**Kick-off: 2-inch camera quadcopter for close filming**

A location-filming company flies small quadcopters through cars, kitchens and stairwells, often beside actors. Its crews own the aircraft, fly them daily and pay for every repair. They want a 2-inch cinewhoop: a quadcopter with guarded propellers, made for smooth video. We plan 3,000 a year.

**Flight**
- Four-cell battery, 14.8 V, up to 85 g and 30 mm wide, held by a 15 mm strap that is pulled to 40 N.
- 140 g without battery, and always under 250 g at take-off.
- Thrust at least 2.5 times take-off weight.
- Within 155 mm long and 145 mm wide, video antenna not counted.

**Video**
- The crews' digital video set is fixed. Its transmitter is 32.5 x 30.5 x 14.5 mm, weighs 28 g, needs moving air and has four M1.6 threads on a 25.5 mm square.
- Its camera is 20 mm wide, with M2 side threads 5 mm apart and a 115 mm lead.
- Tilt is set by hand from level to 30 degrees up. Rotor vibration must not reach the picture, and no blade may show in it.

**Handling**
- The battery plugs into an XT30 connector. The pilot may push or pull it with 30 N, the other hand on the tail.
- It brushes walls, ceilings and tables. No blade may touch a flat surface, and a bump at 1.5 m/s must break nothing.
- A crew changes a propeller on location with one pocket key, removing nothing else.
- Dry weather only.

We are a small drone maker and assemble by hand. We stock no carbon-fibre sheet, so please work within that and tell me plainly if it hurts.

## Design

**What 250 grams leaves to work with**

With an 85 g pack, a 147 g aircraft takes off at 232 g, or 2.28 N. Each rotor carries 0.57 N in hover and needs about 1.4 N for the thrust target. I design the mounts for 2 N. The other loads come from hands: 40 N on the strap and 30 N on the plug. A bump at 1.5 m/s carries 0.5 x 0.232 x 1.5² = 0.26 J. Stopped within 1 mm, that averages 260 N, so the bump is the hardest case.

**An open cage in place of ducts**

Ducts would guard the blades best. Four nylon walls, 1 mm thick, 22 mm high and 55.6 mm across, weigh about 17 g. That brings take-off to 249 g and leaves nothing for spread. I choose two flat plates on eight posts, with a guard ring round each rotor in both. The rings reach 29 mm from the rotor axis and the blades 25.4 mm, so a flat wall meets a ring first. A finger can still enter from the side. Beside actors that won't do: the cage's outer sides need light bars that keep a finger off the blades, their spacing and weight still to be worked out. The rings also let a finger in from above and below, as ducts would. Whether they need grilles too, which must still let a propeller out, has to be asked of the film company before release. The model that follows lacks the bars, as it lacks the front bumpers and the carbon plates that I ask for below; it can't be released before all these are made, the cradle's stem is thinned for the camera's lead, the plug's seat is proven and the weight below is agreed.

The motors hang under the upper plate and the propellers turn below them. Motors standing on the lower plate would put spokes and leads in the faster air behind the blades. Hung this way, the lower rings stay empty. They are 53.2 mm inside, so a 50.8 mm propeller comes out downward.

**Fitting the video set between four discs**

The rotors stand on a 95 mm diagonal. Set square to the frame, the transmitter's corner would come within 0.6 mm of the blades. Turned 45 degrees, its flat sides face the rotors and at least 5.8 mm remains.

The camera sets the width. In a square layout of the same diagonal, its rear corner lies 25.3 mm from a rotor axis in plan, inside the blade circle. That is too close for a camera that moves on soft mounts. I place the rotors 64.6 mm apart lengthwise and 69.6 mm across, which gives 1.5 mm in plan with the camera level.

The gap between the plates follows from the stack: transmitter 14.5 mm, then sockets 2.9, control board 1.6 and grommets 2.2. That makes 21.2 mm, so the posts are 22 mm long.

**Plates without carbon**

Aluminium sheet is the obvious stiff choice. The two plates hold about 14 cm³ by estimate, so aluminium adds some 18 g over a plastic laminate and take-off reaches 250 g. I use 2 mm phenolic laminate, drilled and routed, with 0.9 mm inside corners. Steady thrust is no problem: if one 3.4 mm spoke carried all 2 N to the ring, the stress would be 2 x 26.6 / (3.4 x 2² / 6) = 23 MPa, and the laminate breaks at about 100 MPa.

Stiffness and knocks are a problem. I estimate that a motor on its spokes rings near hover speed, and that a ring 2.4 mm wide will not survive the bump. **Aircraft with these plates must not fly.** They serve for fitting and bench work. Flight needs carbon-epoxy sheet, bought in and cut to the same outlines.

**Rotors: torque, heat and iron**

The motors run at 6000 rpm per volt and give 1.6 mN m per ampere. I expect 1.7 N of thrust at 8 A and 45,000 rpm. Hover then needs 45,000 x √(0.57 / 1.7) = 26,000 rpm and 12.8 x 0.57 / 1.7 = 4.3 mN m. The thrust target takes 12.8 x 1.42 / 1.7 = 10.7 mN m. The motor gives 8 mN m continuously and 13 at peak, so it can hover steadily and reach the target in bursts. The propeller sits straight on the bell without gearing.

The steel ring behind the magnets carries half a pole's flux. At about 1 T in the gap, 1.0 x 3.8 / 2 over a 1.135 mm wall gives 1.7 T, which mild steel can carry, as it saturates near 2 T. The ring is pressed 0.07 mm tight into a 7075 aluminium bell. Two 2 x 5 x 2.5 mm bearings sit in a turned base of the same alloy. Thrust pushes a collar on the hardened shaft against the lower bearing.

Stators, magnets and bearings are bought. So are the propellers: 2-inch is a stock size, they wear out, and their tips are only 0.35 mm thick.

**Keeping the picture still**

The camera sits in a glass-filled nylon cradle on three silicone dampers. One side screw on each side is the pivot. A second clamps in a curved slot whose ends stop the tilt at 0 and 30 degrees. A hollow stem surrounds the front centre post and ends 0.5 mm above the lower plate, so a push lands there before it pulls out the dampers.

The blades reach 57.7 mm forward of centre and the front of the level lens is at 56.7. The tips pass 1 mm ahead of it but 35 mm to the side, 88 degrees off its axis. Tilting up puts them behind the lens plane.

**Battery, plug and tail**

Two milled aluminium rails guide the pack and pass the strap beneath them. The pack lies on two silicone strips, one on each side of the strap. The plug stands at the tail in a nylon holder, screwed through the deck into a nylon block. A soft foot below the block carries the USB socket and the receiver's aerial.

At full throttle the motors draw about 4 x 8 x 0.66 = 21 A from the pack. The board limits the current to 23 A, and the plug takes 30 A at peak.

The cradle, holder, block, foot and bumpers are injection moulded, because 3,000 a year repays moulds for such shapes. The main walls are drafted 0.75 degrees, except on the bumpers, which are soft and shallow enough to strip without it. The TPU bumpers put about 1.6 mm of soft wall round the upper plate's outer corners.

**Leads near the blades**

The control board hangs face down, so its pads and sockets are reached from below. Motor leads run under the inner spokes. Of the camera's lead, 3 x 2π x 4.85 = 91 mm is wound on the cradle's stem and taped. The video and USB wires bow out over the blade circles, a few millimetres above the blades, so their position must be checked at assembly. Daily knocks could shift them later, so each bundle is also laced with waxed thread to the inner spoke above it.

**Building and mending**

Motors, board, rails and battery strips go on the upper plate first, then camera, bumpers, posts and tail. The transmitter is plugged in and the two bundles are laced up while the cage is open. The lower plate closes it, the propellers go in through its rings, and the foot pads are stuck on. A crew changes a propeller through the same ring with a 1.5 mm key. A motor change is slower: the cage must be opened and three leads soldered.

**Check against the brief**

- 140 g without battery: missed, about 147 g by estimate. Finger bars, front bumpers and carbon plates add to that; is it acceptable while take-off stays under 250 g?
- Under 250 g at take-off: to be weighed once the additions are fitted; 232 g by estimate with the largest pack leaves 18 g for them and the strap.
- Thrust 2.5 times weight: to be tested; 4 x 1.7 / 2.28 gives 3.0, and 2.8 if the additions bring take-off to 250 g.
- 155 x 145 mm: met, about 138 x 129 mm with the camera fully up, which leaves 17 mm of length for the front bumpers.
- Battery and strap: the pack has 34.4 mm between the rails. The rails hold 40 N: the strap bends their 1.9 mm thick middle, 3.3 mm wide without the bevel, by 40 x 23.4 / 4 = 234 N mm upward and as much inward. That makes 234 / (3.3 x 1.9² / 6) + 234 / (1.9 x 3.3² / 6) = 186 MPa, and 6061-T6 yields at about 240. The deck is to be tested. Screw heads and the plug holder stand up to 1.4 mm under the pack, and a damper tip 27 mm ahead of centre stands 2.1 mm, so the silicone strips are 3 mm thick. The strap presses the pack down with 2 x 40 = 80 N. The deck backs about 260 mm² of the strips, and at a stiffness of about 2.5 MPa they give 3 x 80 / 260 / 2.5 = 0.4 mm, which keeps the pack 0.5 mm above the tip.
- Transmitter: it fits, over an open cooling window. Its temperature is to be tested.
- Camera: it fits between cheeks 20 mm apart, with screws 5 mm apart, and the loops leave 24 mm of its lead for the two ends. At 30 degrees of tilt these need about 25 mm, so the stem must be made 0.3 mm thinner, which frees 3 x π x 0.3 = 2.8 mm; the slack with the camera level must then be checked against the blades. The depth of its threads, taken as 2.4 mm, is to be measured.
- Tilt 0 to 30 degrees: met by the slot, but the lead pulls tight near 30 degrees until the stem is thinned.
- Blades out of the picture: met at both ends of tilt, for any lens angle up to 170 degrees. The deck's nose and the cradle's cheeks may show at the edges, which is to be tested.
- Vibration: to be tested in carbon plates.
- 30 N on the plug: missed. I estimate that the deck, and a holder 1.4 mm thick throughout, yield from about 20 N. The holder therefore has bosses 3 mm high round its screws, but these don't spare the deck. With a carbon deck both have to be worked out, then pushed and pulled at 30 N.
- No blade on a flat surface: met, 3.6 mm inside the ring.
- Bump at 1.5 m/s: missed with phenolic plates. At 30 degrees of tilt the lens hood also stands 2 mm ahead of the bumpers. Both plates need front bumpers that reach past it even when squeezed, though these may show in the picture; the bump has to be tested in carbon.
- Propeller change with one key: met.
- Dry weather: met; the electronics are open to the air.

design.py (build123d, millimetres) builds the pieces and their assembly, and ends with product, the parts list, where each made piece names the folder of its shop programs. Its other words: bodies: what moves as one, the first standing still; joins: how the copies of a body hold; joints: a tree, each at 0 in the pose drawn; holds_by: the pair that keeps a setting, or hand, or load; stops: copies that meet at the end of a range; cables: drawn only; order: each copy with the way it comes from, and how far; show: about six seconds of the product at work; yearly: how many are made in a year; spec: the ratings, loads, sizes and flows of such a product; drives: what moves each axis; tools: tool points with their payload; balances: it walks, flies, swims or balances. Part 1 of 2:

FILE: design.py
"""Huma20 HD: a 2-inch, 4S pusher cinewhoop. x forward, y left, z up."""

import math
from functools import cache

from build123d import *


# ---------------------------------------------------------------- cage
WHEELBASE = 95
MOTOR_X = 32.3
MOTOR_Y = round(math.sqrt((WHEELBASE / 2) ** 2 - MOTOR_X**2), 1)
QUADRANTS = [(-1, -1), (1, -1), (-1, 1), (1, 1)]  # rotors 1 to 4
MOTORS = [(sx * MOTOR_X, sy * MOTOR_Y) for sx, sy in QUADRANTS]
PLATE_T = 2
POST_D, POST_L = 3.5, 22
POST_THREAD, POST_DRILL = 6, 7.4
PAD_D, PAD_T, PAD_AT = 4.5, 1.5, (15, 58.3)  # foot pads
FLOOR = PAD_T + PLATE_T  # top of the lower plate
CEILING = FLOOR + POST_L  # underside of the upper plate
DECK = CEILING + PLATE_T

M2, M2_CLEAR, M2_PILOT, M16_CLEAR = 2, 2.2, 1.6, 1.8
HEAD_D, HEAD_H, HEX_KEY = 3.5, 1.3, 1.5
SINK_D, SINK_DEPTH = 3.9, 0.8
CORNER_R = 0.9  # left by the router in every inside corner
DRAFT = 0.75

RING_IN, RING_OUT = 26.6, 29
SPOKE_W, SPOKE_BLEND = 3.4, 12.8
RELIEF_D = 3.8
TIE_IN, TIE_OUT, SIDE_POST_Y, BOSS_R = 58.1, 61.8, 60.1, 2.7
BRIDGE_IN, BRIDGE_OUT, BRIDGE_PEAK = 37.8, 41, 0.9
CORNER_POST_R, CORNER_ANGLE, CORNER_BOSS_R, CORNER_SPREAD = 28.75, 35.5, 31.3, 8
CENTRE_POST_X = 33.5
STACK_PITCH, SMALL_STACK_PITCH = 25.5, 20  # standard FPV electronics squares, turned 45 degrees
STACK_R = STACK_PITCH / math.sqrt(2)
HEX_HOLE, HEX_RING, HEX_WINDOW, HEX_BAR = 6, 8.5, 15, 3.2
CHEVRON = [(20.6, 3.9), (16.3, 6.8), (16.3, 12.6), (24.5, 7.4)]
NOSE = [(37.6, 8.5), (40.6, 11.8), (60.6, 11.8), (60.6, 16), (58.3, 18.6), (57.6, 22), (54.5, 18.4), (42.5, 18.4), (35.3, 14.2)]
ACTION_CAM_HOLE, ACTION_CAM_D = (31.7, 11.5), 2
TAIL_X, TAIL_Y, TAIL_LOBE_R = -51, 10.6, 4.2
TAIL_END = TAIL_X - TAIL_LOBE_R
TAIL_WINDOW, TAIL_WINDOW_R, TAIL_WINDOW_CUT, TAIL_BAR = (-48.3, -22.7), 28.7, 2.8, 3.4
SPIGOT_D, SPIGOT_SEAT_D, SPIGOT_H = 5.5, 5.8, 1.2
BAY_X, BAY_Y, BAY_HOLE_R, BAY_TAB = 24.3, 22.5, 16.3, [(11, 2.5), (17, 5.8)]
CROSS_BAR_W, NOSE_BAR_X = 5, 47.6
CHIN = [(51.3, 8.8), (55.6, 11.2), (56.7, 21), (40, 21)]

# ---------------------------------------------------------------- bumpers and rails
BUMPER_FROM, BUMPER_TO, BUMPER_TAPER = -17.5, 81.5, 11
BUMPER_R, BUMPER_TIP_R, BUMPER_NOSE_R = 30.7, (28.3, 29.8), 32.8
BUMPER_T, BUMPER_SKIRT, BUMPER_EDGE, BUMPER_PLAY, BUMPER_SINK = 1, 2.1, 0.4, 0.1, 0.2
LUG_ANGLES, LUG_AT, LUG_R = (-1, 64), 25.5, 1.8
PEG_HOLE_D, PEG_D, PEG_TIP_D, PEG_PLAY = 1.5, 1.4, 1.2, 0.15  # the shank has room to swell, and the barb to spring out under the plate
BARB_D, BARB_LAND, BARB_L = 1.7, 0.1, 0.75  # the pegs snap in under a thumb

RAIL_L, RAIL_W, RAIL_H, RAIL_Y = 28.6, 4.5, 5.8, 19.45
RAIL_END_CUT, RAIL_EDGE = 2.2, 1.2
STRAP_GAP_L, STRAP_GAP_H, STRAP_GAP_LEAN = 19.2, 3.9, 1  # takes a 15 mm battery strap
RAIL_SCREW_X, RAIL_THREAD, RAIL_DRILL = 11.7, 3.7, 4.4
BATTERY_STRIP, BATTERY_STRIP_X = (6, 30, 3), 12.2  # fore and aft of the strap; they hold the pack above the rear damper's tip

# ---------------------------------------------------------------- 1304 motor; z runs from the mounting face to the propeller
MOTOR_PCD = 9  # standard 4 x M2 motor face
BASE_T, BASE_LOBE_W, BASE_HUB_D, BASE_BLEND = 2.8, 3.8, 8, 1.2
BASE_NECK_D, BASE_TUBE_D, BASE_BORE, BASE_H = 6.8, 6.2, 4.2, 9.7
BEARING_ID, BEARING_OD, BEARING_W, BEARING_RACE, BALL_D = 2, 5, 2.5, 2.9, 0.8  # MR52ZZ
BEARING_SEAT_D = BEARING_OD - 0.01  # light press
SHIM_D, SHIM_T = 2.8, 0.3
CLIP_D, CLIP_T, CLIP_MOUTH, CLIP_BACK = 3, 0.3, 1, 0.4  # E-clip JIS B 2805, size 1.2
CLIP_FLARE, CLIP_RELIEF, CLIP_CORNER_R = 15, 80, 0.3  # the lead-in of its jaws, and the gaps between its three tabs
STATOR_D, STATOR_H, STATOR_Z, TEETH = 13, 4, 4.8, 9
YOKE_R, TOOTH_W, SHOE_R, SHOE_ANGLE, BOND = 3.8, 1.3, 5.95, 30, 0.04
COIL_FROM, COIL_TURNS, COIL_WIRE, COIL_W, COIL_OVERHANG = 3.95, 4, 0.46, 2.5, 0.8
AIR_GAP, MAGNETS, MAGNET_ANGLE = 0.2, 12, 29.8  # the magnets butt, and so space one another
MAGNET_H, LEDGE_R = 4.4, 7  # ring and magnets stop on the bell's ledge
BELL_D, BELL_BORE, RING_BORE, BELL_RIM_Z, RING_H = 18.2, 17, 14.8, 4.5, 4.6
RING_D, LEDGE_Z = BELL_BORE + 0.07, BELL_RIM_Z + RING_H  # pressed in, so that it runs true and stays tight in a hot bell
COLLAR_T = 0.3  # of the shaft: the bell is pressed against it, and it sets the end play
BELL_ROOF_Z, MOTOR_H, BELL_HUB_D = BASE_H + COLLAR_T, 12.8, 8.6
BELL_CROWN = [(BELL_D / 2, 10.4), (8.4, 11.1), (5, 11.8)]
VENTS, VENT_AT, VENT_W, VENT_ANGLE = 4, 5.7, 2.4, 44
PUTTY_W, PUTTY_H, PUTTY_ANGLE = 0.7, 0.8, 20  # the balancing machine sets its size and place
SHAFT_D, SHAFT_SEAT_D, SHAFT_TAIL, STUB_D, STUB_L = 1.99, 2.02, 1.3, 1.48, 3.2  # slides in the bearings, is pressed into the bell
GROOVE_D, GROOVE_W = 1.2, 0.4  # to JIS B 2805 for the E-clip
LEAD_IN = 0.15

# ---------------------------------------------------------------- 2 x 2.2 x 4 propeller
PROP_PITCH, BLADES = 55.9, 4
PROP_HUB_D, PROP_HUB_H, PROP_HUB_EDGE = 9, 3.5, 0.5
PROP_BORE, PROP_SCREW_PITCH = 1.5, 5  # standard T-mount
BLADE_Z, BLADE_SLOPE, BLADE_CAMBER = -0.75, 0.57, 0.035
BLADE_SECTION = [(0, 0), (0.03, 0.42), (0.12, 0.8), (0.3, 1), (0.65, 0.7), (1, 0.2)]  # an aerofoil: shares of chord and of thickness
TRAILING_T = 0.25
# radius, leading edge, trailing edge, thickness; the root flares into the hub
BLADE = [(3.2, 2.8, -0.9, 2.3), (5, 2.6, -1.8, 1.55), (7, 2.9, -3.2, 1.2), (11, 3.8, -4.1, 0.95), (15, 4.2, -3.7, 0.8), (18.5, 4, -3.2, 0.65),
         (21.5, 3.4, -2.8, 0.55), (23.7, 2.1, -2.5, 0.45), (25.3, -1.3, -2.2, 0.35)]
PROP_Z = CEILING - MOTOR_H - PROP_HUB_H / 2

# ---------------------------------------------------------------- camera and its damped cradle
CAMERA_X, CAMERA_Z, CAMERA_TILT, TILT_RANGE = 49, 22.1, 20, (0, 30)
CLAMP_R, CLAMP_ANGLE, SLOT_W = 5, -90, 2.6  # second side hole of the level camera, from its pivot; the curved slot forgives 0.3 either way
CAMERA_W, CAMERA_H, CAMERA_AXIS, CAMERA_BEVEL = 20, 18, -CLAMP_R / 2, 3  # standard 20 mm FPV camera, M2 side holes
CAMERA_BACK, CAMERA_REAR, CAMERA_FRONT, CAMERA_BACK_W, CAMERA_FACET = -9.2, -6.2, 5.6, 11, 2.2
BARREL_D, BARREL_END, LENS_D, PETAL_L, PETAL_W = 19.4, 8.6, 14, 2.6, 11
FILTER_D, FILTER_GLASS_D, FILTER_L, FILTER_GRIP = 16.8, 12.6, 1.4, 0.04
DAMPER_REAR_X, DAMPER_FRONT = 27.3, (53.7, 15.4)
DAMPERS = [(DAMPER_REAR_X, 0), (DAMPER_FRONT[0], -DAMPER_FRONT[1]), DAMPER_FRONT]
DAMPER_NECK, DAMPER_BORE, DAMPER_TIP, DAMPER_TIP_H = 2.4, 1.3, (3.9, 2.7), 2.1
DAMPER_BALL_D, DAMPER_BALL_H = 5.4, 4
EAR_T, EAR_R = 1.5, 3
EAR_Z = CEILING - DAMPER_BALL_H - EAR_T
CRADLE_BACK, CRADLE_FRONT, CRADLE_WALL, CHEEK_T, CRADLE_CORNER = 36.2, 62.4, 1.5, 2.2, 2.6
CRADLE_DOWN, CRADLE_UP, CHEEK_CUT = 5.1, 4.4, (4, 1.5)  # from the underside of the ears
TONGUE_W = 9
STEM_D, STEM_BORE, STEM_GAP = (7.7, 8.1), (4.5, 4.9), 0.5  # at foot and head; it floats round the front post and lands on the lower plate under a push
CAMERA_LEAD_D, LOOP_R, LOOP_TURNS, LOOP_TOP, LOOP_PITCH = 1.6, 4.85, 3, 11.3, 1.9  # the spare length of the 115 mm lead, wound on the stem
TAPE_T, TAPE_NECK, WALL_NOTCH = 0.3, (0.6, 2.1, 3), (2.8, 2.4)  # the tape closes on the stem at these heights over the first loop

# ---------------------------------------------------------------- tail
HOLDER_T, HOLDER_FRONT, HOLDER_NOTCH_R = 1.4, [(-19.6, 5.8), (-22.6, 10.2)], 2.3
HOLDER_NIB = [(-37, 7), (-35.4, 3.3), (-34.2, 3.3), (-32.2, 7)]
HOLDER_SCREW_Z, HOLDER_SINK_D = -0.3, 3.8
HOLDER_BOSS_R, HOLDER_BOSS_H = 3.8, 3  # round the screws, where a pull on the plug bends the holder most
SHELF_W, SHELF_T, SHELF_KNEE, SHELF_END, SHELF_LIP, SHELF_R = 21.2, 1.25, -57, -63, 0.9, 1.5
PLUG_X, PLUG_Z = -59.2, 18.5
PLUG_W, PLUG_T, PLUG_H, PLUG_KEY, PIN_PITCH, PIN_D, CUP_L = 10.2, 5.2, 9.5, 1.4, 5, 2, 3.5  # XT30 male
PIN_SLIT = (0.25, 3)
SLEEVE_WALL, PLUG_PLAY = 1.2, 0.25
SKIRT_DROP = 0.8  # a skirt and a rib between the poles reach past the solder cups
FOOT_H = 5
BLOCK_H = POST_L - FOOT_H
TAIL_PLAN = [(-46.3, 9.5), (-49, 14), (-52, 14), (TAIL_END, 7.5)]
BLOCK_FLOOR, BLOCK_BAR, BLOCK_WINDOW_W, BLOCK_RECESS = 4.2, 1.2, 15.2, (-48.5, 17.6)
BLOCK_LUG_Z, BLOCK_LUG_X, BLOCK_LUG_Y, BLOCK_GAP = 11, -63.3, 10.8, 13.8
KEY_FROM, KEY_H, KEY_DEPTH = -1.9, 1.8, 1  # a tongue on each arm of the antenna mount lies in a groove of the lug
BLOCK_PILOTS = (6, 7.3)  # depths from below and above
BLOCK_CORING, BLOCK_CORING_Y = (5.4, 2, 2.9), 6.8
CAP_D, CAP_H, CAP_AT = 6.3, 11, (-52.2, 0, 15)
USB_Z, USB_W, USB_H, USB_L, USB_MOUTH = 7.4, 8.94, 3.2, 7.3, (8.34, 2.56)  # USB-C receptacle
USB_X, USB_BOARD, USB_BOARD_X, USB_NOTCH = -55.6, (5.6, 11, 0.8), -50.7, 2.4
AERIAL_X, AERIAL_Z, AERIAL_D, AERIAL_SPAN, AERIAL_HUB = -60, 4.4, 1.6, 62, (3.6, 11.5, 3.8)
AERIAL_RIDGE, AERIAL_NECK = 0.7, (2, 6)
AERIAL_DROP = 0.9  # of the hub under its arms; a USB plug passes over it
COAX_GROOVE, LEAD_NOTCH = 1, (2.8, 1.6)
FINGER_Y, FINGER_W, EYE_R, EYE_GAP, FINGER_ROOT, ROOT_W = 7.9, 2.2, 2.2, 1, (-53, -56, 2), 3.8
MOUNT_X, MOUNT_Z, MOUNT_W, MOUNT_ARM_R, MOUNT_SINK = -57, 22.5, 26.6, 2.9, 0.3
MOUNT_BAR, MOUNT_TIP, MOUNT_TIP_W, MOUNT_BEVEL = -7.5, -15, 8.6, 0.5  # the flanks run at 45 degrees from the tip, and lean with the antenna
MOUNT_WEDGE = [(-8.8, 3.4), (-15.6, 0), (-13.85, -4.3)]  # from the side screws; the rear face leans with the antenna
ANTENNA_X, ANTENNA_Z, ANTENNA_LEAN = -69.1, 24.2, 23
STALK_D, STALK_IN, STALK_L, COLLAR_D, COLLAR_L, RADOME_D, RADOME_L = 3, 5.5, 24.3, 5.3, 2.7, (13.2, 12.7), 15
LATCH_W, LATCH_L, DIMPLE_D, MARK_DEPTH = 1.8, 4.8, 1.2, 0.3
STALK_SEAT_D, STALK_RING_D, STALK_RING_Z = STALK_D - 0.2, STALK_D - 0.5, -4  # a lip at the foot of the seat grips the stalk
RECEIVER, RECEIVER_X = (3, 10, 10), -37.8
POCKET_GRIP, POST_GRIP = 0.1, (0.45, 0.2)  # at the pocket's mouth; at the lower and upper end of the post's hole
SLEEVE_X, SLEEVE_W, SLEEVE_H, SLEEVE_FLOOR, SLEEVE_RIBS, RIB_PITCH, RIB_D = (-40.5, -30.3), 13.4, 14.5, 3, 5, 1.7, 0.8
LEAD_Y, CLIP_H = 3.9, 2.6  # notch in its head for the receiver's wires, slits in its foot for the antenna's lead and the USB wires

# ---------------------------------------------------------------- electronics
BOARD_W, BOARD_T, BOARD_R, BOARD_HOLE = 36, 1.6, 5.5, 4
GROMMET_D, GROMMET_TOP, GROMMET_FOOT, GROMMET_FREE = 5.2, 2.2, 0.6, 1.15  # heights as fitted, and how much higher it is when free
BOARD_Z = CEILING - GROMMET_TOP - BOARD_T
NUT_BARREL, NUT_HEAD_D, NUT_HEAD_H, NUT_SLOT = 3, 5, 1.2, 0.6  # its barrel is drawn tight against the plate
NUT_L = GROMMET_TOP + BOARD_T + GROMMET_FOOT
# Places along (u) and across (v) the way from the board's middle to an edge. It hangs face down, so that pads and sockets are reached from below.
PHASE_PAD_U, PHASE_PAD_V = 15.2, (0.2, 4.1, 8)  # one bridge to each edge of the board
BATTERY_EDGE, BATTERY_PADS = 270, [(16, -9), (16, -4.2)]  # plus, minus
SOCKET_U, SOCKET_V = 17.4, -6  # the mouth
VIDEO_SOCKET, RECEIVER_SOCKET, USB_SOCKET = (0, 6), (90, 4), (180, 4)  # edge, poles
SH_PITCH, SH_L, SH_H, SH_NOSE, SH_GRIP, SH_KEY, SH_TIGHT = 1, 4.25, 2.9, (3, 2), 2, 0.4, 0.04  # JST SH, side entry
MOTOR_LEAD_D, BATTERY_LEAD_D, VIDEO_WIRE_D, WIRE_D, ANTENNA_LEAD_D = 1, 2.3, 0.7, 0.6, 1.1  # 26, 18, 28 and 30 AWG, coaxial
VTX = (30.5, 32.5, 14.5)
VTX_R, VTX_THREAD, VTX_VENTS, VTX_VENT_PITCH, VTX_SOCKET = 2, 4, 7, 2.6, (-7, 10)


def polar(radius, angle, centre=(0, 0)):
    return (centre[0] + radius * math.cos(math.radians(angle)), centre[1] + radius * math.sin(math.radians(angle)))


def both_sides(points):
    """A closed outline from the points of its left side."""
    return [*points, *[(x, -y) for x, y in reversed(points)]]


def four_corners(point):
    return [(sx * point[0], sy * point[1]) for sx, sy in QUADRANTS]


def on_ring(radius, angle):
    """A place on the front left guard ring."""
    return polar(radius, angle, (MOTOR_X, MOTOR_Y))


def outline(points):
    """A face through points, given either way round."""
    turn = sum(a[0] * b[1] - b[0] * a[1] for a, b in zip(points, [*points[1:], points[0]]))
    return Face(Wire.make_polygon(points if turn > 0 else points[::-1]))


def turned(profile):
    """A solid of revolution about z from (radius, z) points."""
    with BuildPart() as solid:
        with BuildSketch(Plane.XZ):
            add(outline(profile))
        revolve(axis=Axis.Z)
    return solid.part


def routed(windows, radius=CORNER_R):
    """Windows as a round cutter leaves them."""
    faces = []
    for face in windows.faces():
        core = face.outer_wire().offset_2d(-radius)
        faces.append(Face(core.offset_2d(radius)))
    return Sketch(faces)


def rim_of(plan, radius=CORNER_R):
    """An outline as a round cutter leaves it."""
    return Face(plan.face().outer_wire().offset_2d(radius).offset_2d(-radius))


CORNER_POSTS = four_corners(on_ring(CORNER_POST_R, CORNER_ANGLE))
SIDE_POSTS = [(0, -SIDE_POST_Y), (0, SIDE_POST_Y)]
CENTRE_POSTS = [(-CENTRE_POST_X, 0), (CENTRE_POST_X, 0)]
POSTS = CORNER_POSTS + SIDE_POSTS + CENTRE_POSTS
TAIL_SCREWS = [(TAIL_X, -TAIL_Y), (TAIL_X, TAIL_Y)]
RAIL_SCREWS = four_corners((RAIL_SCREW_X, RAIL_Y))
STACK_HOLES = [polar(STACK_R, 90 * k) for k in range(4)]
SMALL_STACK_HOLES = [polar(SMALL_STACK_PITCH / math.sqrt(2), 90 * k) for k in range(4)]
MOTOR_SCREWS = [polar(MOTOR_PCD / 2, 90 * k, motor) for motor in MOTORS for k in range(4)]
LUGS = [spot for angle in LUG_ANGLES for spot in four_corners(on_ring(LUG_AT, angle))]
ACTION_CAM_HOLES = both_sides([ACTION_CAM_HOLE])
PROP_SCREWS = [(0, -PROP_SCREW_PITCH / 2), (0, PROP_SCREW_PITCH / 2)]


# ================================================================ plates
def corner_boss(play=0):
    """The pointed swelling of a ring round its post."""
    return [polar(RING_OUT + play - 0.1, CORNER_ANGLE - CORNER_SPREAD), polar(CORNER_BOSS_R + play, CORNER_ANGLE - 1.5),
            polar(CORNER_BOSS_R + play, CORNER_ANGLE + 1.5), polar(RING_OUT + play - 0.1, CORNER_ANGLE + CORNER_SPREAD), polar(RING_IN, CORNER_ANGLE)]


def cage_outline():
    """What both plates share: four discs, the hollow ties between them, post bosses and tail lobes."""
    drop = TIE_OUT - MOTOR_Y
    tie_r = (MOTOR_X**2 + drop**2 - RING_OUT**2) / (2 * (RING_OUT - drop))
    x, y = on_ring(RING_OUT, math.degrees(math.atan2(drop + tie_r, -MOTOR_X)))
    waist = MOTOR_Y - RING_OUT
    with BuildSketch() as plan:
        with BuildLine():
            Line((-MOTOR_X, waist), (MOTOR_X, waist))
            ThreePointArc((MOTOR_X, waist), (MOTOR_X + RING_OUT, MOTOR_Y), (x, y))
            ThreePointArc((x, y), (0, TIE_OUT), (-x, y))
            ThreePointArc((-x, y), (-MOTOR_X - RING_OUT, MOTOR_Y), (-MOTOR_X, waist))
        make_face()
        with Locations((MOTOR_X, MOTOR_Y)):
            add(outline(corner_boss()))
        with Locations((-MOTOR_X, MOTOR_Y)):
            add(outline([(-u, v) for u, v in corner_boss()]))
        with Locations((0, SIDE_POST_Y)):
            Circle(BOSS_R)
        mirror(about=Plane.XZ)
        with Locations((TAIL_END, 0)):
            RectangleRounded(-TAIL_END, 2 * (TAIL_Y + TAIL_LOBE_R), TAIL_LOBE_R, align=(Align.MIN, Align.CENTER))
    return plan.sketch


def side_windows(deck_y):
    """The two windows between the rings of each side, and the bridge that parts them."""
    reach = MOTOR_X - RING_OUT + 1
    with BuildSketch() as windows:
        add(outline([(-MOTOR_X / 2, deck_y), (MOTOR_X / 2, deck_y), (MOTOR_X / 2, TIE_IN), (-MOTOR_X / 2, TIE_IN)]))
        with Locations(*MOTORS[2:]):
            Circle(RING_OUT, mode=Mode.SUBTRACT)
        add(outline([(-reach, BRIDGE_IN), (reach, BRIDGE_IN), (reach, BRIDGE_OUT), (0, BRIDGE_OUT + BRIDGE_PEAK), (-reach, BRIDGE_OUT)]), mode=Mode.SUBTRACT)
        with Locations((0, SIDE_POST_Y)):
            Circle(BOSS_R, mode=Mode.SUBTRACT)
        mirror(about=Plane.XZ)
    return routed(windows.sketch)


def tail_window():
    """The waisted opening between the rear rings."""
    back, front = TAIL_WINDOW
    with BuildSketch() as window:
        add(outline(both_sides([(front, TAIL_Y), (back + TAIL_Y - 2 * TAIL_WINDOW_CUT + 1, TAIL_Y), (back, 2 * TAIL_WINDOW_CUT)])))
        with Locations(*MOTORS[::2]):
            Circle(TAIL_WINDOW_R, mode=Mode.SUBTRACT)
    return window.sketch


def tail_windows():
    """That opening, crossed by the bar that carries the rear centre post."""
    with BuildSketch() as windows:
        add(tail_window())
        with Locations(CENTRE_POSTS[0]):
            Rectangle(TAIL_BAR, 2 * TAIL_Y, mode=Mode.SUBTRACT)
            Circle(BOSS_R, mode=Mode.SUBTRACT)
    return routed(windows.sketch)


def upper_deck():
    rail_x, rail_y = RAIL_L / 2, RAIL_Y + RAIL_W / 2
    return outline(both_sides([*NOSE, (rail_x + 1, NOSE[-1][1]), (rail_x + 1, rail_y), (-rail_x - 1, rail_y), (-rail_x - 1, 1), (-CENTRE_POST_X, 1)]))


def spokes():
    with BuildSketch() as cross:
        Rectangle(2 * RING_OUT, SPOKE_W, rotation=45)
        Rectangle(2 * RING_OUT, SPOKE_W, rotation=-45)
        fillet(cross.vertices().sort_by_distance((0, 0, 0))[:4], SPOKE_BLEND)
    return cross.sketch


def rotor_windows():
    with BuildSketch() as windows:
        with Locations(*MOTORS):
            Circle(RING_IN)
            add(SPOKES, mode=Mode.SUBTRACT)
        add(UPPER_DECK, mode=Mode.SUBTRACT)
        with Locations(*LUGS):
            Circle(LUG_R, mode=Mode.SUBTRACT)
    return routed(windows.sketch)


def deck_windows():
    """The hexagon over the control board, and the chevron ahead of it."""
    with BuildSketch() as windows:
        RegularPolygon(HEX_WINDOW, 6)
        RegularPolygon(HEX_RING, 6, mode=Mode.SUBTRACT)
        with PolarLocations(HEX_WINDOW * 0.75, 3, start_angle=60):
            Rectangle(HEX_WINDOW * 0.75, HEX_BAR, mode=Mode.SUBTRACT)
        RegularPolygon(HEX_HOLE, 6)
        add(outline(both_sides(CHEVRON)))
    return routed(windows.sketch)


SPOKES, UPPER_DECK = spokes(), upper_deck()


@cache
def make_upper_plate():
    cage, cut_outs = cage_outline(), [rotor_windows(), side_windows(RAIL_Y + RAIL_W / 2), deck_windows(), tail_windows()]
    with BuildSketch() as blank:
        add(cage)
        add(UPPER_DECK)
        Rectangle(2 * NOSE[0][0], 2 * TAIL_Y)
        add(outline(both_sides(NOSE[:3])), mode=Mode.SUBTRACT)
    with BuildPart() as plate:
        with BuildSketch():
            add(rim_of(blank.sketch))
            for cut_out in cut_outs:
                add(cut_out, mode=Mode.SUBTRACT)
        extrude(amount=PLATE_T)
        with Locations(Pos(Z=PLATE_T)):
            with Locations(*MOTOR_SCREWS, *SIDE_POSTS):
                CounterBoreHole(M2_CLEAR / 2, SINK_D / 2, SINK_DEPTH)
            with Locations(*TAIL_SCREWS):
                CounterBoreHole(M2_CLEAR / 2, SPIGOT_SEAT_D / 2, SPIGOT_H)
            for spots, d in ((CORNER_POSTS + CENTRE_POSTS + STACK_HOLES + RAIL_SCREWS, M2_CLEAR), (MOTORS, RELIEF_D),
                             (DAMPERS, DAMPER_NECK), (ACTION_CAM_HOLES, ACTION_CAM_D), (LUGS, PEG_HOLE_D)):
                with Locations(*spots):
                    Hole(d / 2)
    return plate.part


def bay_windows():
    """The cooling window under the transmitter with its four tabs, and the two windows under the camera."""
    with BuildSketch() as windows:
        Circle(BAY_HOLE_R)
        with PolarLocations(0, 4):
            add(outline(both_sides(BAY_TAB)), mode=Mode.SUBTRACT)
        add(outline(both_sides([(BAY_X, TAIL_Y), (NOSE_BAR_X, TAIL_Y)])))
        with Locations(*MOTORS[1::2]):
            Circle(RING_OUT, mode=Mode.SUBTRACT)
        with Locations(CENTRE_POSTS[1]):
            Rectangle(CROSS_BAR_W, 2 * TAIL_Y, mode=Mode.SUBTRACT)
    return routed(windows.sketch)


@cache
def make_lower_plate():
    cage, cut_outs = cage_outline(), [side_windows(BAY_Y), bay_windows(), tail_windows()]
    with BuildSketch() as blank:
        add(cage)
        add(outline(both_sides([*CHIN, (-BAY_X, CHIN[-1][1])])))
    with BuildPart() as plate:
        with BuildSketch():
            add(rim_of(blank.sketch))
            with Locations(*MOTORS):
                Circle(RING_IN, mode=Mode.SUBTRACT)
            for cut_out in cut_outs:
                add(cut_out, mode=Mode.SUBTRACT)
        extrude(amount=PLATE_T)
        for spots, d in ((POSTS + TAIL_SCREWS + SMALL_STACK_HOLES, M2_CLEAR), (STACK_HOLES, M16_CLEAR)):
            with Locations(*spots):
                Hole(d / 2)
    return plate.part


# ================================================================ posts, rails, bumpers
def tapped_hole(thread, drilled):
    """A blind M2 hole from z = 0 upward, with the point of its drill."""
    r = M2_PILOT / 2
    with BuildPart() as hole:
        with BuildSketch(Plane.XZ):
            add(outline([(0, 0), (M2 / 2, 0), (M2 / 2, thread), (r, thread), (r, drilled), (0, drilled + r * math.tan(math.radians(31)))]))
        revolve(axis=Axis.Z)
    return hole.part


@cache
def make_post():
    hole = tapped_hole(POST_THREAD, POST_DRILL)
    with BuildPart() as post:
        Cylinder(POST_D / 2, POST_L, align=(Align.CENTER, Align.CENTER, Align.MIN))
        chamfer(post.edges().filter_by(GeomType.CIRCLE), LEAD_IN)
        with Locations(Location(), Pos(Z=POST_L) * Rot(X=180)):
            add(hole, mode=Mode.SUBTRACT)
    return post.part


def rail_profile():
    end, foot = RAIL_L / 2, STRAP_GAP_L / 2
    right = [(foot - STRAP_GAP_LEAN, STRAP_GAP_H), (foot, 0), (end, 0), (end, RAIL_H - RAIL_END_CUT), (end - RAIL_END_CUT, RAIL_H)]
    with BuildSketch() as profile:
        add(outline([*right, *[(-x, z) for x, z in reversed(right)]]))
        fillet(profile.vertices().filter_by_position(Axis.Y, STRAP_GAP_H - 0.1, STRAP_GAP_H + 0.1), 1.1)
    return profile.sketch


@cache
def make_battery_rail():
    """Its bevelled face (+y) looks outboard."""
    profile, hole = rail_profile(), tapped_hole(RAIL_THREAD, RAIL_DRILL)
    with BuildPart() as rail:
        extrude(Plane.XZ * profile, amount=RAIL_W / 2, both=True)
        rim = rail.faces().sort_by(Axis.Y)[-1].edges()
        chamfer([e for e in rim if abs(e.center().X) > RAIL_L / 2 - RAIL_END_CUT or e.center().Z > RAIL_H - 0.1], RAIL_EDGE)
        with Locations((-RAIL_SCREW_X, 0), (RAIL_SCREW_X, 0)):
            add(hole, mode=Mode.SUBTRACT)
    return rail.part


@cache
def make_bumper_a():
    """For the front left and rear right rings; built round the motor's axis, z = 0 on the plate."""
    tip_in, tip_out = BUMPER_TIP_R
    start, end = BUMPER_FROM + BUMPER_TAPER, BUMPER_TO - BUMPER_TAPER
    rise, fall = CORNER_ANGLE - CORNER_SPREAD - 1, CORNER_ANGLE + CORNER_SPREAD + 1
    nose = [polar(BUMPER_NOSE_R, CORNER_ANGLE + turn) for turn in (-2, 2)]
    shank, barb, catch = PEG_D / 2, BARB_D / 2, -PLATE_T - PEG_PLAY
    peg = turned([(0, 0), (shank, 0), (shank, catch), (barb, catch), (barb, catch - BARB_LAND), (PEG_TIP_D / 2, catch - BARB_L), (0, catch - BARB_L)])
    with BuildPart() as bumper:
        with BuildSketch(Plane.XY.offset(-BUMPER_SKIRT)):
            with BuildLine():
                Polyline(polar(RING_IN, start), polar(tip_in, BUMPER_FROM), polar(tip_out, BUMPER_FROM))
                ThreePointArc(polar(tip_out, BUMPER_FROM), polar(BUMPER_R, (BUMPER_FROM + rise) / 2), polar(BUMPER_R, rise))
                Line(polar(BUMPER_R, rise), nose[0])
                RadiusArc(nose[0], nose[1], -BOSS_R)
                Line(nose[1], polar(BUMPER_R, fall))
                ThreePointArc(polar(BUMPER_R, fall), polar(BUMPER_R, (BUMPER_TO + fall) / 2), polar(tip_out, BUMPER_TO))
                Polyline(polar(tip_out, BUMPER_TO), polar(tip_in, BUMPER_TO), polar(RING_IN, end))
                ThreePointArc(polar(RING_IN, end), polar(RING_IN, CORNER_ANGLE), polar(RING_IN, start))
            make_face()
            with Locations(*[polar(LUG_AT, angle) for angle in LUG_ANGLES]):
                Circle(LUG_R)
        extrude(amount=BUMPER_SKIRT + BUMPER_T)
        crown = bumper.faces().sort_by(Axis.Z)[-1].edges()
        chamfer([e for e in crown if math.hypot((e @ 0.5).X, (e @ 0.5).Y) > tip_out], BUMPER_EDGE)
        with BuildSketch():
            Circle(RING_OUT + BUMPER_PLAY)
            add(outline(corner_boss(BUMPER_PLAY)))
        extrude(amount=-BUMPER_SKIRT, mode=Mode.SUBTRACT)
        with Locations(*[polar(LUG_AT, angle) for angle in LUG_ANGLES]):
            add(peg)
        with Locations((*polar(CORNER_POST_R, CORNER_ANGLE), BUMPER_T)):
            CounterBoreHole(M2_CLEAR / 2, SINK_D / 2, BUMPER_SINK, depth=BUMPER_T)
    return bumper.part


@cache
def make_bumper_b():
    other_hand = make_bumper_a()
    with BuildPart() as bumper:
        mirror(other_hand, about=Plane.XZ)
    return bumper.part


# ================================================================ motor
def sector(inner, outer, angle):
    with BuildSketch() as face:
        Circle(outer)
        Circle(inner, mode=Mode.SUBTRACT)
        add(outline([(0, 0), polar(2 * outer, -angle / 2), polar(2 * outer, angle / 2)]), mode=Mode.INTERSECT)
    return face.sketch


def base_cross():
    with BuildSketch() as cross:
        SlotCenterToCenter(MOTOR_PCD, BASE_LOBE_W)
        SlotCenterToCenter(MOTOR_PCD, BASE_LOBE_W, rotation=90)
        Circle(BASE_HUB_D / 2)
        fillet(cross.vertices().sort_by_distance((0, 0, 0))[:8], BASE_BLEND)
    return cross.sketch


@cache
def make_motor_base():
    neck, tube, seat, bore = BASE_NECK_D / 2, BASE_TUBE_D / 2, BEARING_SEAT_D / 2, BASE_BORE / 2
    cross = base_cross()
    stem = turned([(0, 0), (neck, 0), (neck, STATOR_Z), (tube, STATOR_Z), (tube, BASE_H - LEAD_IN), (tube - LEAD_IN, BASE_H), (0, BASE_H)])
    seats = turned([(0, 0), (seat + LEAD_IN, 0), (seat, LEAD_IN), (seat, BEARING_W), (bore, BEARING_W), (bore, BASE_H - BEARING_W),
                    (seat, BASE_H - BEARING_W), (seat, BASE_H - LEAD_IN), (seat + LEAD_IN, BASE_H), (0, BASE_H)])
    with BuildPart() as base:
        extrude(cross, amount=BASE_T)
        add(stem)
        add(seats, mode=Mode.SUBTRACT)
        with PolarLocations(MOTOR_PCD / 2, 4):
            Hole(M2 / 2)
    return base.part


def vent():
    with BuildSketch() as slot:
        with BuildLine(mode=Mode.PRIVATE) as path:
            CenterArc((0, 0), VENT_AT, -VENT_ANGLE / 2, VENT_ANGLE)
        SlotArc(path.edges()[0], VENT_W)
    return slot.sketch


@cache
def make_bell():
    bore, hub, opening = BELL_BORE / 2, BELL_HUB_D / 2, vent()
    cup = turned([(0, BELL_ROOF_Z), (LEDGE_R, BELL_ROOF_Z), (LEDGE_R, LEDGE_Z), (bore, LEDGE_Z), (bore, BELL_RIM_Z + LEAD_IN),
                  (bore + LEAD_IN, BELL_RIM_Z), (BELL_D / 2, BELL_RIM_Z), *BELL_CROWN, (hub, MOTOR_H), (0, MOTOR_H)])
    with BuildPart() as bell:
        add(cup)
        Hole(BEARING_ID / 2, depth=2 * MOTOR_H)
        with Locations(*PROP_SCREWS):
            Hole(M2 / 2, depth=2 * MOTOR_H)
        with BuildSketch(Plane.XY.offset(BELL_ROOF_Z)):
            with PolarLocations(0, VENTS):
                add(opening)
        extrude(amount=MOTOR_H - BELL_ROOF_Z, mode=Mode.SUBTRACT)
    return bell.part


@cache
def make_flux_ring():
    with BuildPart() as ring:
        with BuildSketch():
            Circle(RING_D / 2)
            Circle(RING_BORE / 2, mode=Mode.SUBTRACT)
        extrude(amount=RING_H)
        chamfer(ring.edges().group_by(Axis.Z)[-1].sort_by(SortBy.RADIUS)[-1], LEAD_IN)
    return ring.part


GROOVE_Z = -SHIM_T - GROOVE_W


@cache
def make_motor_shaft():
    journal, seat, stub, groove, tip = SHAFT_D / 2, SHAFT_SEAT_D / 2, STUB_D / 2, GROOVE_D / 2, MOTOR_H + STUB_L
    profile = [(0, -SHAFT_TAIL), (journal - LEAD_IN, -SHAFT_TAIL), (journal, LEAD_IN - SHAFT_TAIL), (journal, GROOVE_Z), (groove, GROOVE_Z),
               (groove, -SHIM_T), (journal, -SHIM_T), (journal, BASE_H), (SHIM_D / 2, BASE_H), (SHIM_D / 2, BELL_ROOF_Z), (seat, BELL_ROOF_Z),
               (seat, MOTOR_H - seat + stub), (stub, MOTOR_H), (stub, tip - LEAD_IN), (stub - LEAD_IN, tip), (0, tip)]
    with BuildPart() as shaft:
        with BuildSketch(Plane.XZ):
            add(outline(profile))
        revolve(axis=Axis.Z)
    return shaft.part


@cache
def make_stator_core():
    shoe = sector(SHOE_R, STATOR_D / 2, SHOE_ANGLE)
    with BuildPart() as core:
        with BuildSketch():
            Circle(YOKE_R)
            with PolarLocations(0, TEETH):
                Rectangle(SHOE_R + 0.2, TOOTH_W, align=(Align.MIN, Align.CENTER))
                add(shoe)
            Circle((BASE_TUBE_D + BOND) / 2, mode=Mode.SUBTRACT)
        extrude(amount=STATOR_H)
    return core.part


def coil():
    """The turns of wire round one tooth."""
    height = STATOR_H + 2 * COIL_OVERHANG
    with BuildPart() as turns:
        for k in range(COIL_TURNS):
            with BuildSketch(Plane.YZ.offset(COIL_FROM + k * COIL_WIRE)):
                with Locations((0, STATOR_H / 2)):
                    RectangleRounded(COIL_W, height, 0.9)
            extrude(amount=COIL_WIRE, taper=20)
    return turns.part


@cache
def make_stator_winding():
    one, core = coil(), make_stator_core()
    with BuildPart() as winding:
        with PolarLocations(0, TEETH):
            add(one)
        with BuildSketch(Plane.XY.offset(-0.5)):  # the links from coil to coil
            Circle(COIL_FROM + 0.2)
            Circle(BASE_NECK_D / 2 + 0.2, mode=Mode.SUBTRACT)
        extrude(amount=0.4)
        add(core, mode=Mode.SUBTRACT)
    return winding.part


@cache
def make_magnet():
    section = sector(STATOR_D / 2 + AIR_GAP, (RING_BORE - BOND) / 2, MAGNET_ANGLE)
    with BuildPart() as magnet:
        extrude(section, amount=MAGNET_H)
    return magnet.part


@cache
def make_balancing_putty():
    section = sector(LEDGE_R - PUTTY_W, LEDGE_R, PUTTY_ANGLE)
    with BuildPart() as dab:
        extrude(section, amount=PUTTY_H)
    return dab.part


def washer(bore, outside, thickness):
    with BuildPart() as ring:
        with BuildSketch():
            Circle(outside / 2)
            Circle(bore / 2, mode=Mode.SUBTRACT)
        extrude(amount=thickness)
    return ring.part


def ball_row(play):
    with BuildPart() as row:
        with Locations(Pos(Z=BEARING_W / 2)):
            Torus((BEARING_ID + BEARING_OD) / 4, BALL_D / 2 + play)
    return row.part


@cache
def make_bearing_outer():
    """Outer ring with its shields and balls."""
    race, rim, step, balls = BEARING_RACE / 2 + 0.03, BEARING_OD / 2, 0.1, ball_row(0)
    lower = [(race, step), (rim - 0.4, step), (rim - 0.4, 0), (rim - step, 0), (rim, step)]
    shell = turned([*lower, *[(r, BEARING_W - z) for r, z in reversed(lower)]])
    with BuildPart() as ring:
        add(shell)
        add(balls)
    return ring.part


@cache
def make_bearing_inner():
    blank, track = washer(BEARING_ID, BEARING_RACE, BEARING_W), ball_row(0.01)
    with BuildPart() as ring:
        add(blank)
        add(track, mode=Mode.SUBTRACT)
    return ring.part


@cache
def make_shim():
    return washer(BEARING_ID + 0.05, SHIM_D, SHIM_T)


@cache
def make_shaft_clip():
    jaw = polar(GROOVE_D / 2, math.degrees(math.asin(CLIP_MOUTH / GROOVE_D)))
    relief = sector(GROOVE_D / 4, CLIP_D / 2 - CLIP_BACK, CLIP_RELIEF)
    relief = fillet(relief.vertices().group_by(Axis.X)[-1], CLIP_CORNER_R)
    with BuildPart() as clip:
        with BuildSketch():
            Circle(CLIP_D / 2)
            Circle(GROOVE_D / 2, mode=Mode.SUBTRACT)
            add(outline(both_sides([jaw, polar(CLIP_D / 2, CLIP_FLARE, jaw)])), mode=Mode.SUBTRACT)
            with PolarLocations(0, 3):
                add(relief, mode=Mode.SUBTRACT)
        extrude(amount=CLIP_T)
    return clip.part


# ================================================================ propellers
def blade_line(radius, lead, trail):
    """Points (y, z) of a blade's mean line at a radius, from the leading edge back, and its slope."""
    slope, chord = min(PROP_PITCH / (2 * math.pi * radius), BLADE_SLOPE), lead - trail
    return [(lead - s * chord, BLADE_Z + slope * (lead - s * chord) + 4 * s * (1 - s) * BLADE_CAMBER * chord) for s, _ in BLADE_SECTION], slope


def blade():
    with BuildPart() as wing:
        for radius, lead, trail, thickness in BLADE:
            line, slope = blade_line(radius, lead, trail)
            depths = [share * thickness for _, share in BLADE_SECTION]
            depths[-1] = max(depths[-1], TRAILING_T)
            back, face = ([(y, z + way * depth * math.hypot(1, slope) / 2) for (y, z), depth in zip(line, depths)] for way in (1, -1))
            with BuildSketch(Plane.YZ.offset(radius)):
                with BuildLine():
                    Spline(*back[::-1], *face[1:])
                    Line(face[-1], back[-1])
                make_face()
        loft()
    return wing.part


@cache
def make_propeller_ccw():
    """Turns anticlockwise seen from above, and blows downward."""
    wing = blade()
    with BuildPart() as propeller:
        Cylinder(PROP_HUB_D / 2, PROP_HUB_H, rotation=(0, 0, 45))
        chamfer(propeller.edges().filter_by(GeomType.CIRCLE), PROP_HUB_EDGE)
        with PolarLocations(0, BLADES):
            add(wing)
        Hole(PROP_BORE / 2)
        with Locations(*PROP_SCREWS):
            Hole(M2_CLEAR / 2)
    return propeller.part


@cache
def make_propeller_cw():
    other_hand = make_propeller_ccw()
    with BuildPart() as propeller:
        mirror(other_hand, about=Plane.XZ)
    return propeller.part


# ================================================================ camera
CHEEK_IN = CAMERA_W / 2
CHEEK_OUT = CHEEK_IN + CHEEK_T
CAMERA_HOLES, CAMERA_THREAD = [(0, 0), polar(CLAMP_R, CLAMP_ANGLE)], 2.4
STEM_FOOT = FLOOR + STEM_GAP - EAR_Z


def drafted(points, up, down):
    """A prism on an outline at z = 0, drafted away from there both ways."""
    with BuildPart() as prism:
        for amount in (up, -down):
            if amount:
                extrude(outline(points), amount=amount, taper=DRAFT)
    return prism.part

def cheek_openings():
    """The pivot hole, and the slot whose ends stop the tilt."""
    pivot, (low, high), play = (CAMERA_X, CAMERA_Z - EAR_Z), TILT_RANGE, math.degrees((SLOT_W - M2) / 2 / CLAMP_R)
    with BuildSketch() as openings:
        with Locations(pivot):
            Circle(M2_CLEAR / 2)
        with BuildLine(mode=Mode.PRIVATE) as path:
            CenterArc(pivot, CLAMP_R, CLAMP_ANGLE + low + play, high - low - 2 * play)
        SlotArc(path.edges()[0], SLOT_W)
    return Plane.XZ * openings.sketch


def stem(diameters):
    """A cone round the front centre post, from the stem's foot to the top of the cradle's tongue."""
    foot, head = (d / 2 for d in diameters)
    return Pos(CENTRE_POSTS[1]) * turned([(0, STEM_FOOT), (foot, STEM_FOOT), (head, EAR_T), (0, EAR_T)])


@cache
def make_camera_cradle():
    """z = 0 under the ears, where the mould parts."""
    inside, cut = CRADLE_BACK + CRADLE_WALL, CRADLE_CORNER
    walls = drafted(both_sides([(CRADLE_BACK, CHEEK_OUT - cut - 1), (CRADLE_BACK + cut + 1, CHEEK_OUT), (CRADLE_FRONT, CHEEK_OUT), (CRADLE_FRONT, CHEEK_IN),
                                (inside + cut, CHEEK_IN), (inside, CHEEK_IN - cut)]), CRADLE_UP, CRADLE_DOWN)
    (low, high), openings, tube, bore = CHEEK_CUT, cheek_openings(), stem(STEM_D), stem(STEM_BORE)
    with BuildPart() as cradle:
        add(walls)
        with BuildSketch(Plane.XZ):
            add(outline([(CRADLE_FRONT - low, -CRADLE_DOWN), (CRADLE_FRONT, -CRADLE_DOWN), (CRADLE_FRONT, 0)]))
            add(outline([(CRADLE_FRONT - high, CRADLE_UP), (CRADLE_FRONT, CRADLE_UP), (CRADLE_FRONT, CRADLE_UP - high)]))
        extrude(amount=CHEEK_OUT, both=True, mode=Mode.SUBTRACT)
        with BuildSketch():
            x, y = DAMPER_FRONT
            root = CHEEK_IN + 0.5
            add(outline([(x - EAR_R + 0.3, root), (x + 2.5 * EAR_R, root), (x + 2.5 * EAR_R, CHEEK_OUT - 0.2), polar(EAR_R - 0.05, 45, DAMPER_FRONT), (x - EAR_R + 0.3, y)]))
            with Locations(DAMPER_FRONT):
                Circle(EAR_R)
            mirror(about=Plane.XZ)
            add(outline(both_sides([(CRADLE_BACK + 0.5, TONGUE_W / 2), (CENTRE_POST_X - 2, TONGUE_W / 2), (DAMPER_REAR_X, EAR_R - 0.05)])))
            with Locations(DAMPERS[0]):
                Circle(EAR_R)
            with Locations(*DAMPERS):
                Circle(DAMPER_NECK / 2, mode=Mode.SUBTRACT)
        extrude(amount=EAR_T)
        add(tube)
        add(bore, mode=Mode.SUBTRACT)
        with BuildSketch(Plane.YZ.offset(CRADLE_BACK)):  # for the lead of the level camera
            with Locations((LOOP_R, -CRADLE_DOWN)):
                SlotOverall(2 * WALL_NOTCH[1], WALL_NOTCH[0], rotation=90)
        extrude(amount=CRADLE_WALL, mode=Mode.SUBTRACT)
        extrude(openings, amount=CHEEK_OUT, both=True, mode=Mode.SUBTRACT)
    return cradle.part


@cache
def make_lead_tape():
    """Wound from the stem down over the loops, with a gap where the lead comes in; z = 0 at the first loop."""
    (shoulder, neck, top), loops, hem = TAPE_NECK, LOOP_R + CAMERA_LEAD_D / 2, CAMERA_LEAD_D / 2 - LOOP_TURNS * LOOP_PITCH
    inside = [(loops, hem), (loops, shoulder), (LOOP_R - 0.9, neck), (LOOP_R - 0.9, top)]
    wrap = turned([*inside, *[(r + TAPE_T, z) for r, z in reversed(inside)]])
    with BuildPart() as tape:
        add(wrap)
        with Locations((0, loops, neck)):
            Box(loops, 2 * CAMERA_LEAD_D, neck + CAMERA_LEAD_D / 2, align=(Align.MIN, Align.CENTER, Align.MAX), mode=Mode.SUBTRACT)
    return tape.part


@cache
def make_damper():
    """z = 0 under the ear of the cradle."""
    bore, neck, (barb, tip) = DAMPER_BORE / 2, DAMPER_NECK / 2, [d / 2 for d in DAMPER_TIP]
    ball_from, ball_to = EAR_T, EAR_T + DAMPER_BALL_H
    top = ball_to + PLATE_T
    with BuildPart() as damper:
        with BuildSketch(Plane.XZ):
            with BuildLine():
                Polyline((barb, ball_to), (neck, ball_to), (neck, top), (barb, top), (tip, top + DAMPER_TIP_H), (bore, top + DAMPER_TIP_H),
                         (bore, -DAMPER_TIP_H), (tip, -DAMPER_TIP_H), (barb, 0), (neck, 0), (neck, ball_from), (barb, ball_from))
                ThreePointArc((barb, ball_from), (DAMPER_BALL_D / 2, (ball_from + ball_to) / 2), (barb, ball_to))
            make_face()
        revolve(axis=Axis.Z)
    return damper.part


def camera_plane(x):
    return Plane((x, 0, CAMERA_AXIS), x_dir=(0, 1, 0), z_dir=(1, 0, 0))


@cache
def make_camera():
    """Level, looking along +x, with its pivot holes on the y axis."""
    rim, seat, lens, mouth = BARREL_D / 2, FILTER_D / 2, LENS_D / 2, BARREL_END - FILTER_L
    barrel = turned([(0, 0), (rim - 1.2, 0), (rim, CAMERA_FRONT - 1), (rim, BARREL_END - 0.3), (rim - 0.3, BARREL_END), (seat, BARREL_END), (seat, mouth),
                     (lens, mouth), (lens, BARREL_END), (lens - 1, BARREL_END), (2.6, mouth - 0.4), (2.2, mouth - 0.4), (1.4, mouth + 0.2), (0, mouth + 0.5)])
    with BuildPart() as camera:
        with BuildSketch(camera_plane(CAMERA_REAR)) as body:
            Rectangle(CAMERA_W, CAMERA_H)
            chamfer(body.vertices(), CAMERA_BEVEL)
        extrude(amount=CAMERA_FRONT - CAMERA_REAR)
        chamfer(camera.faces().sort_by(Axis.X)[-1].edges(), CAMERA_FACET)
        with BuildSketch(camera_plane(CAMERA_REAR)):
            RectangleRounded(CAMERA_BACK_W + 3, CAMERA_BACK_W + 1, 2)
        extrude(amount=CAMERA_BACK - CAMERA_REAR, taper=10)
        add(camera_plane(0) * barrel)
        with BuildSketch(camera_plane(BARREL_END - 1)):  # petals of the lens hood
            Circle(rim + 0.3)
            Circle(rim - 0.7, mode=Mode.SUBTRACT)
            Rectangle(PETAL_W, BARREL_D + 1, mode=Mode.INTERSECT)
        extrude(amount=PETAL_L + 1)
        fillet(camera.edges().group_by(Axis.X)[-1].filter_by(Axis.Z), PETAL_L / 2)
        with Locations(*[Pos(x, way * CHEEK_IN, z) * Rot(X=-90 * way) for x, z in CAMERA_HOLES for way in (-1, 1)]):
            Hole(M2 / 2, depth=CAMERA_THREAD)
    return camera.part


@cache
def make_filter_ring():
    outer, grip, glass = FILTER_D / 2, (LENS_D - FILTER_GRIP) / 2, FILTER_GLASS_D / 2
    return turned([(grip, -FILTER_L), (outer, -FILTER_L), (outer, FILTER_L - 0.4), (outer - 0.4, FILTER_L), (grip + 0.4, FILTER_L),
                   (grip, FILTER_L - 0.4), (glass, FILTER_L - 0.6), (glass, 0), (grip, 0)])


@cache
def make_filter_glass():
    with BuildPart() as glass:
        Cylinder(FILTER_GLASS_D / 2, 0.6, align=(Align.CENTER, Align.CENTER, Align.MIN))
    return glass.part


# ================================================================ tail
def plug_outline(play=0):
    """The keyed section of an XT30."""
    x, y = PLUG_T / 2 + play, PLUG_W / 2 + play
    return [(x, -y), (x, y - PLUG_KEY), (x - PLUG_KEY, y), (PLUG_KEY - x, y), (-x, y - PLUG_KEY), (-x, -y)]


SLEEVE_FRONT = TAIL_END - 0.15
PLUG_SEAT = PLUG_Z - DECK
SKIRT_Z = PLUG_SEAT - CUP_L - SKIRT_DROP
POLES = [(PLUG_X, -PIN_PITCH / 2), (PLUG_X, PIN_PITCH / 2)]  # plus, minus


def shelf():
    """The ramp round the mouth of the plug's socket."""
    with BuildPart() as ramp:
        with BuildSketch(Plane.XY.offset(-PLATE_T)) as plan:
            add(outline(both_sides([(TAIL_END + 0.5, SHELF_W / 2), (SHELF_END, SHELF_W / 2)])))
            fillet(plan.vertices().group_by(Axis.X)[0], SHELF_R)
        extrude(amount=PLATE_T + SHELF_T, taper=DRAFT)
        with BuildSketch(Plane.XZ):
            add(outline([(SHELF_KNEE, SHELF_T), (SHELF_END, SHELF_T), (SHELF_END, SHELF_LIP - PLATE_T)]))
            with Locations((SLEEVE_FRONT, 0)):
                Rectangle(TAIL_LOBE_R, PLATE_T, align=(Align.MIN, Align.MAX))
        extrude(amount=SHELF_W, both=True, mode=Mode.SUBTRACT)
    return ramp.part


@cache
def make_plug_holder():
    """The pad on the rear deck with the socket that holds the battery plug; z = 0 on the plate."""
    window, ramp, side = tail_window(), shelf(), PLUG_W / 2 + PLUG_PLAY
    with BuildPart() as holder:
        with BuildSketch():
            with Locations((TAIL_END, 0)):
                RectangleRounded(3 * TAIL_LOBE_R, 2 * (TAIL_Y + TAIL_LOBE_R), TAIL_LOBE_R, align=(Align.MIN, Align.CENTER))
            add(outline(both_sides([*HOLDER_FRONT, (TAIL_X, TAIL_Y + 1)])))
            with Locations(*MOTORS[::2]):
                Circle(RING_IN, mode=Mode.SUBTRACT)
            with Locations(STACK_HOLES[2]):
                Circle(HOLDER_NOTCH_R, mode=Mode.SUBTRACT)
            add(routed(window), mode=Mode.SUBTRACT)
            for way in (-1, 1):
                add(outline([(x, way * y) for x, y in HOLDER_NIB]))
        extrude(amount=HOLDER_T, taper=DRAFT)
        add(ramp)
        with BuildSketch(Plane.XY.offset(-PLATE_T)):
            add(outline(both_sides([(SLEEVE_FRONT, side + SLEEVE_WALL), (SHELF_END, side + SLEEVE_WALL)])))
        extrude(amount=SKIRT_Z + PLATE_T, taper=DRAFT)
        with BuildSketch(Plane.XY.offset(HOLDER_T)):
            with Locations((PLUG_X, 0)):
                add(outline(plug_outline(PLUG_PLAY)))
        extrude(amount=PLUG_SEAT - HOLDER_T, taper=DRAFT, mode=Mode.SUBTRACT)
        with BuildSketch(Plane.XY.offset(SKIRT_Z)):  # a pocket for each solder cup, open toward the board
            for way in (-1, 1):
                with Locations((SHELF_END + SLEEVE_WALL, way * (side + SLEEVE_WALL / 2) / 2)):
                    RectangleRounded(2 * PLUG_T, side - SLEEVE_WALL / 2, 0.8, align=(Align.MIN, Align.CENTER))
        extrude(amount=PLUG_SEAT - SLEEVE_WALL - SKIRT_Z, taper=DRAFT, mode=Mode.SUBTRACT)
        with BuildSketch(Plane.XY.offset(PLUG_SEAT)):
            with Locations(*POLES):
                Circle(PIN_D / 2 + 0.6)
        extrude(amount=-SLEEVE_WALL, mode=Mode.SUBTRACT)
        with Locations(*TAIL_SCREWS):
            Cone(SPIGOT_D / 2 - 0.1, SPIGOT_D / 2, SPIGOT_H, align=(Align.CENTER, Align.CENTER, Align.MAX))
            Cone(HOLDER_BOSS_R, HOLDER_BOSS_R - 0.05, HOLDER_BOSS_H, align=(Align.CENTER, Align.CENTER, Align.MIN))
            with Locations(Pos(Z=HOLDER_BOSS_H)):
                CounterBoreHole(M2_CLEAR / 2, HOLDER_SINK_D / 2, HOLDER_BOSS_H - HOLDER_SCREW_Z)
    return holder.part


@cache
def make_battery_plug():
    with BuildPart() as plug:
        extrude(outline(plug_outline()), amount=PLUG_H)
        extrude(Pos(Z=PLUG_H) * outline(plug_outline(-0.45)), amount=-5.5, mode=Mode.SUBTRACT)
        with Locations((0, -PIN_PITCH / 2, -CUP_L), (0, PIN_PITCH / 2, -CUP_L)):
            Cylinder(PIN_D / 2 + 0.3, CUP_L + PLUG_H - 5.5, align=(Align.CENTER, Align.CENTER, Align.MIN), mode=Mode.SUBTRACT)
    return plug.part


@cache
def make_plug_pin():
    with BuildPart() as pin:
        with Locations(Pos(Z=-CUP_L)):
            Cylinder(PIN_D / 2 + 0.3, CUP_L + PLUG_H - 5.5, align=(Align.CENTER, Align.CENTER, Align.MIN))
        Cylinder(PIN_D / 2, PLUG_H - 0.1, align=(Align.CENTER, Align.CENTER, Align.MIN))
        fillet(pin.edges().sort_by(Axis.Z)[-1], PIN_D / 2 - 0.1)
        with BuildSketch(Plane.XY.offset(PLUG_H)):
            with PolarLocations(0, 2, start_angle=45, angular_range=180):
                Rectangle(2 * PIN_D, PIN_SLIT[0])
        extrude(amount=-PIN_SLIT[1], mode=Mode.SUBTRACT)
    return pin.part


BLOCK_Z = FLOOR + FOOT_H
USB_PLAY = 0.1


def block_hollow():
    """The recess in the tail block's front, the windows over and under its middle bar, and the saddle of the capacitor."""
    back, width = BLOCK_RECESS
    with BuildPart() as hollow:
        with BuildSketch(Plane.YZ.offset(back)):
            with Locations((0, BLOCK_FLOOR)):
                RectangleRounded(width, BLOCK_H, 0.8, align=(Align.CENTER, Align.MIN))
        extrude(amount=2 * CAP_H, taper=-DRAFT)
        with BuildSketch(Plane.YZ.offset(back)):
            for sill, bar in ((BLOCK_FLOOR, BLOCK_LUG_Z), (BLOCK_LUG_Z, BLOCK_H)):
                with Locations((0, sill)):
                    RectangleRounded(BLOCK_WINDOW_W, bar - BLOCK_BAR - sill, 0.8, align=(Align.CENTER, Align.MIN))
        extrude(amount=TAIL_END - 0.2 - back, taper=DRAFT)
        with BuildSketch(Plane.YZ.offset(CAP_AT[0])):
            with Locations((0, CAP_AT[2] - BLOCK_Z)):
                Circle((CAP_D + BOND) / 2)
        extrude(amount=CAP_H)
    return hollow.part


def key(way, reach):
    """The tongue on the left (way 1) or right arm of the antenna mount, from the axis of the side screws."""
    with BuildPart() as tongue:
        with BuildSketch(Plane.XZ.offset(-way * (BLOCK_LUG_Y - KEY_DEPTH))):
            with Locations((KEY_FROM, 0)):
                SlotOverall(KEY_FROM - MOUNT_BAR + 0.2, KEY_H, align=(Align.MAX, Align.CENTER))
        extrude(amount=-way * (KEY_DEPTH + reach))
    return tongue.part
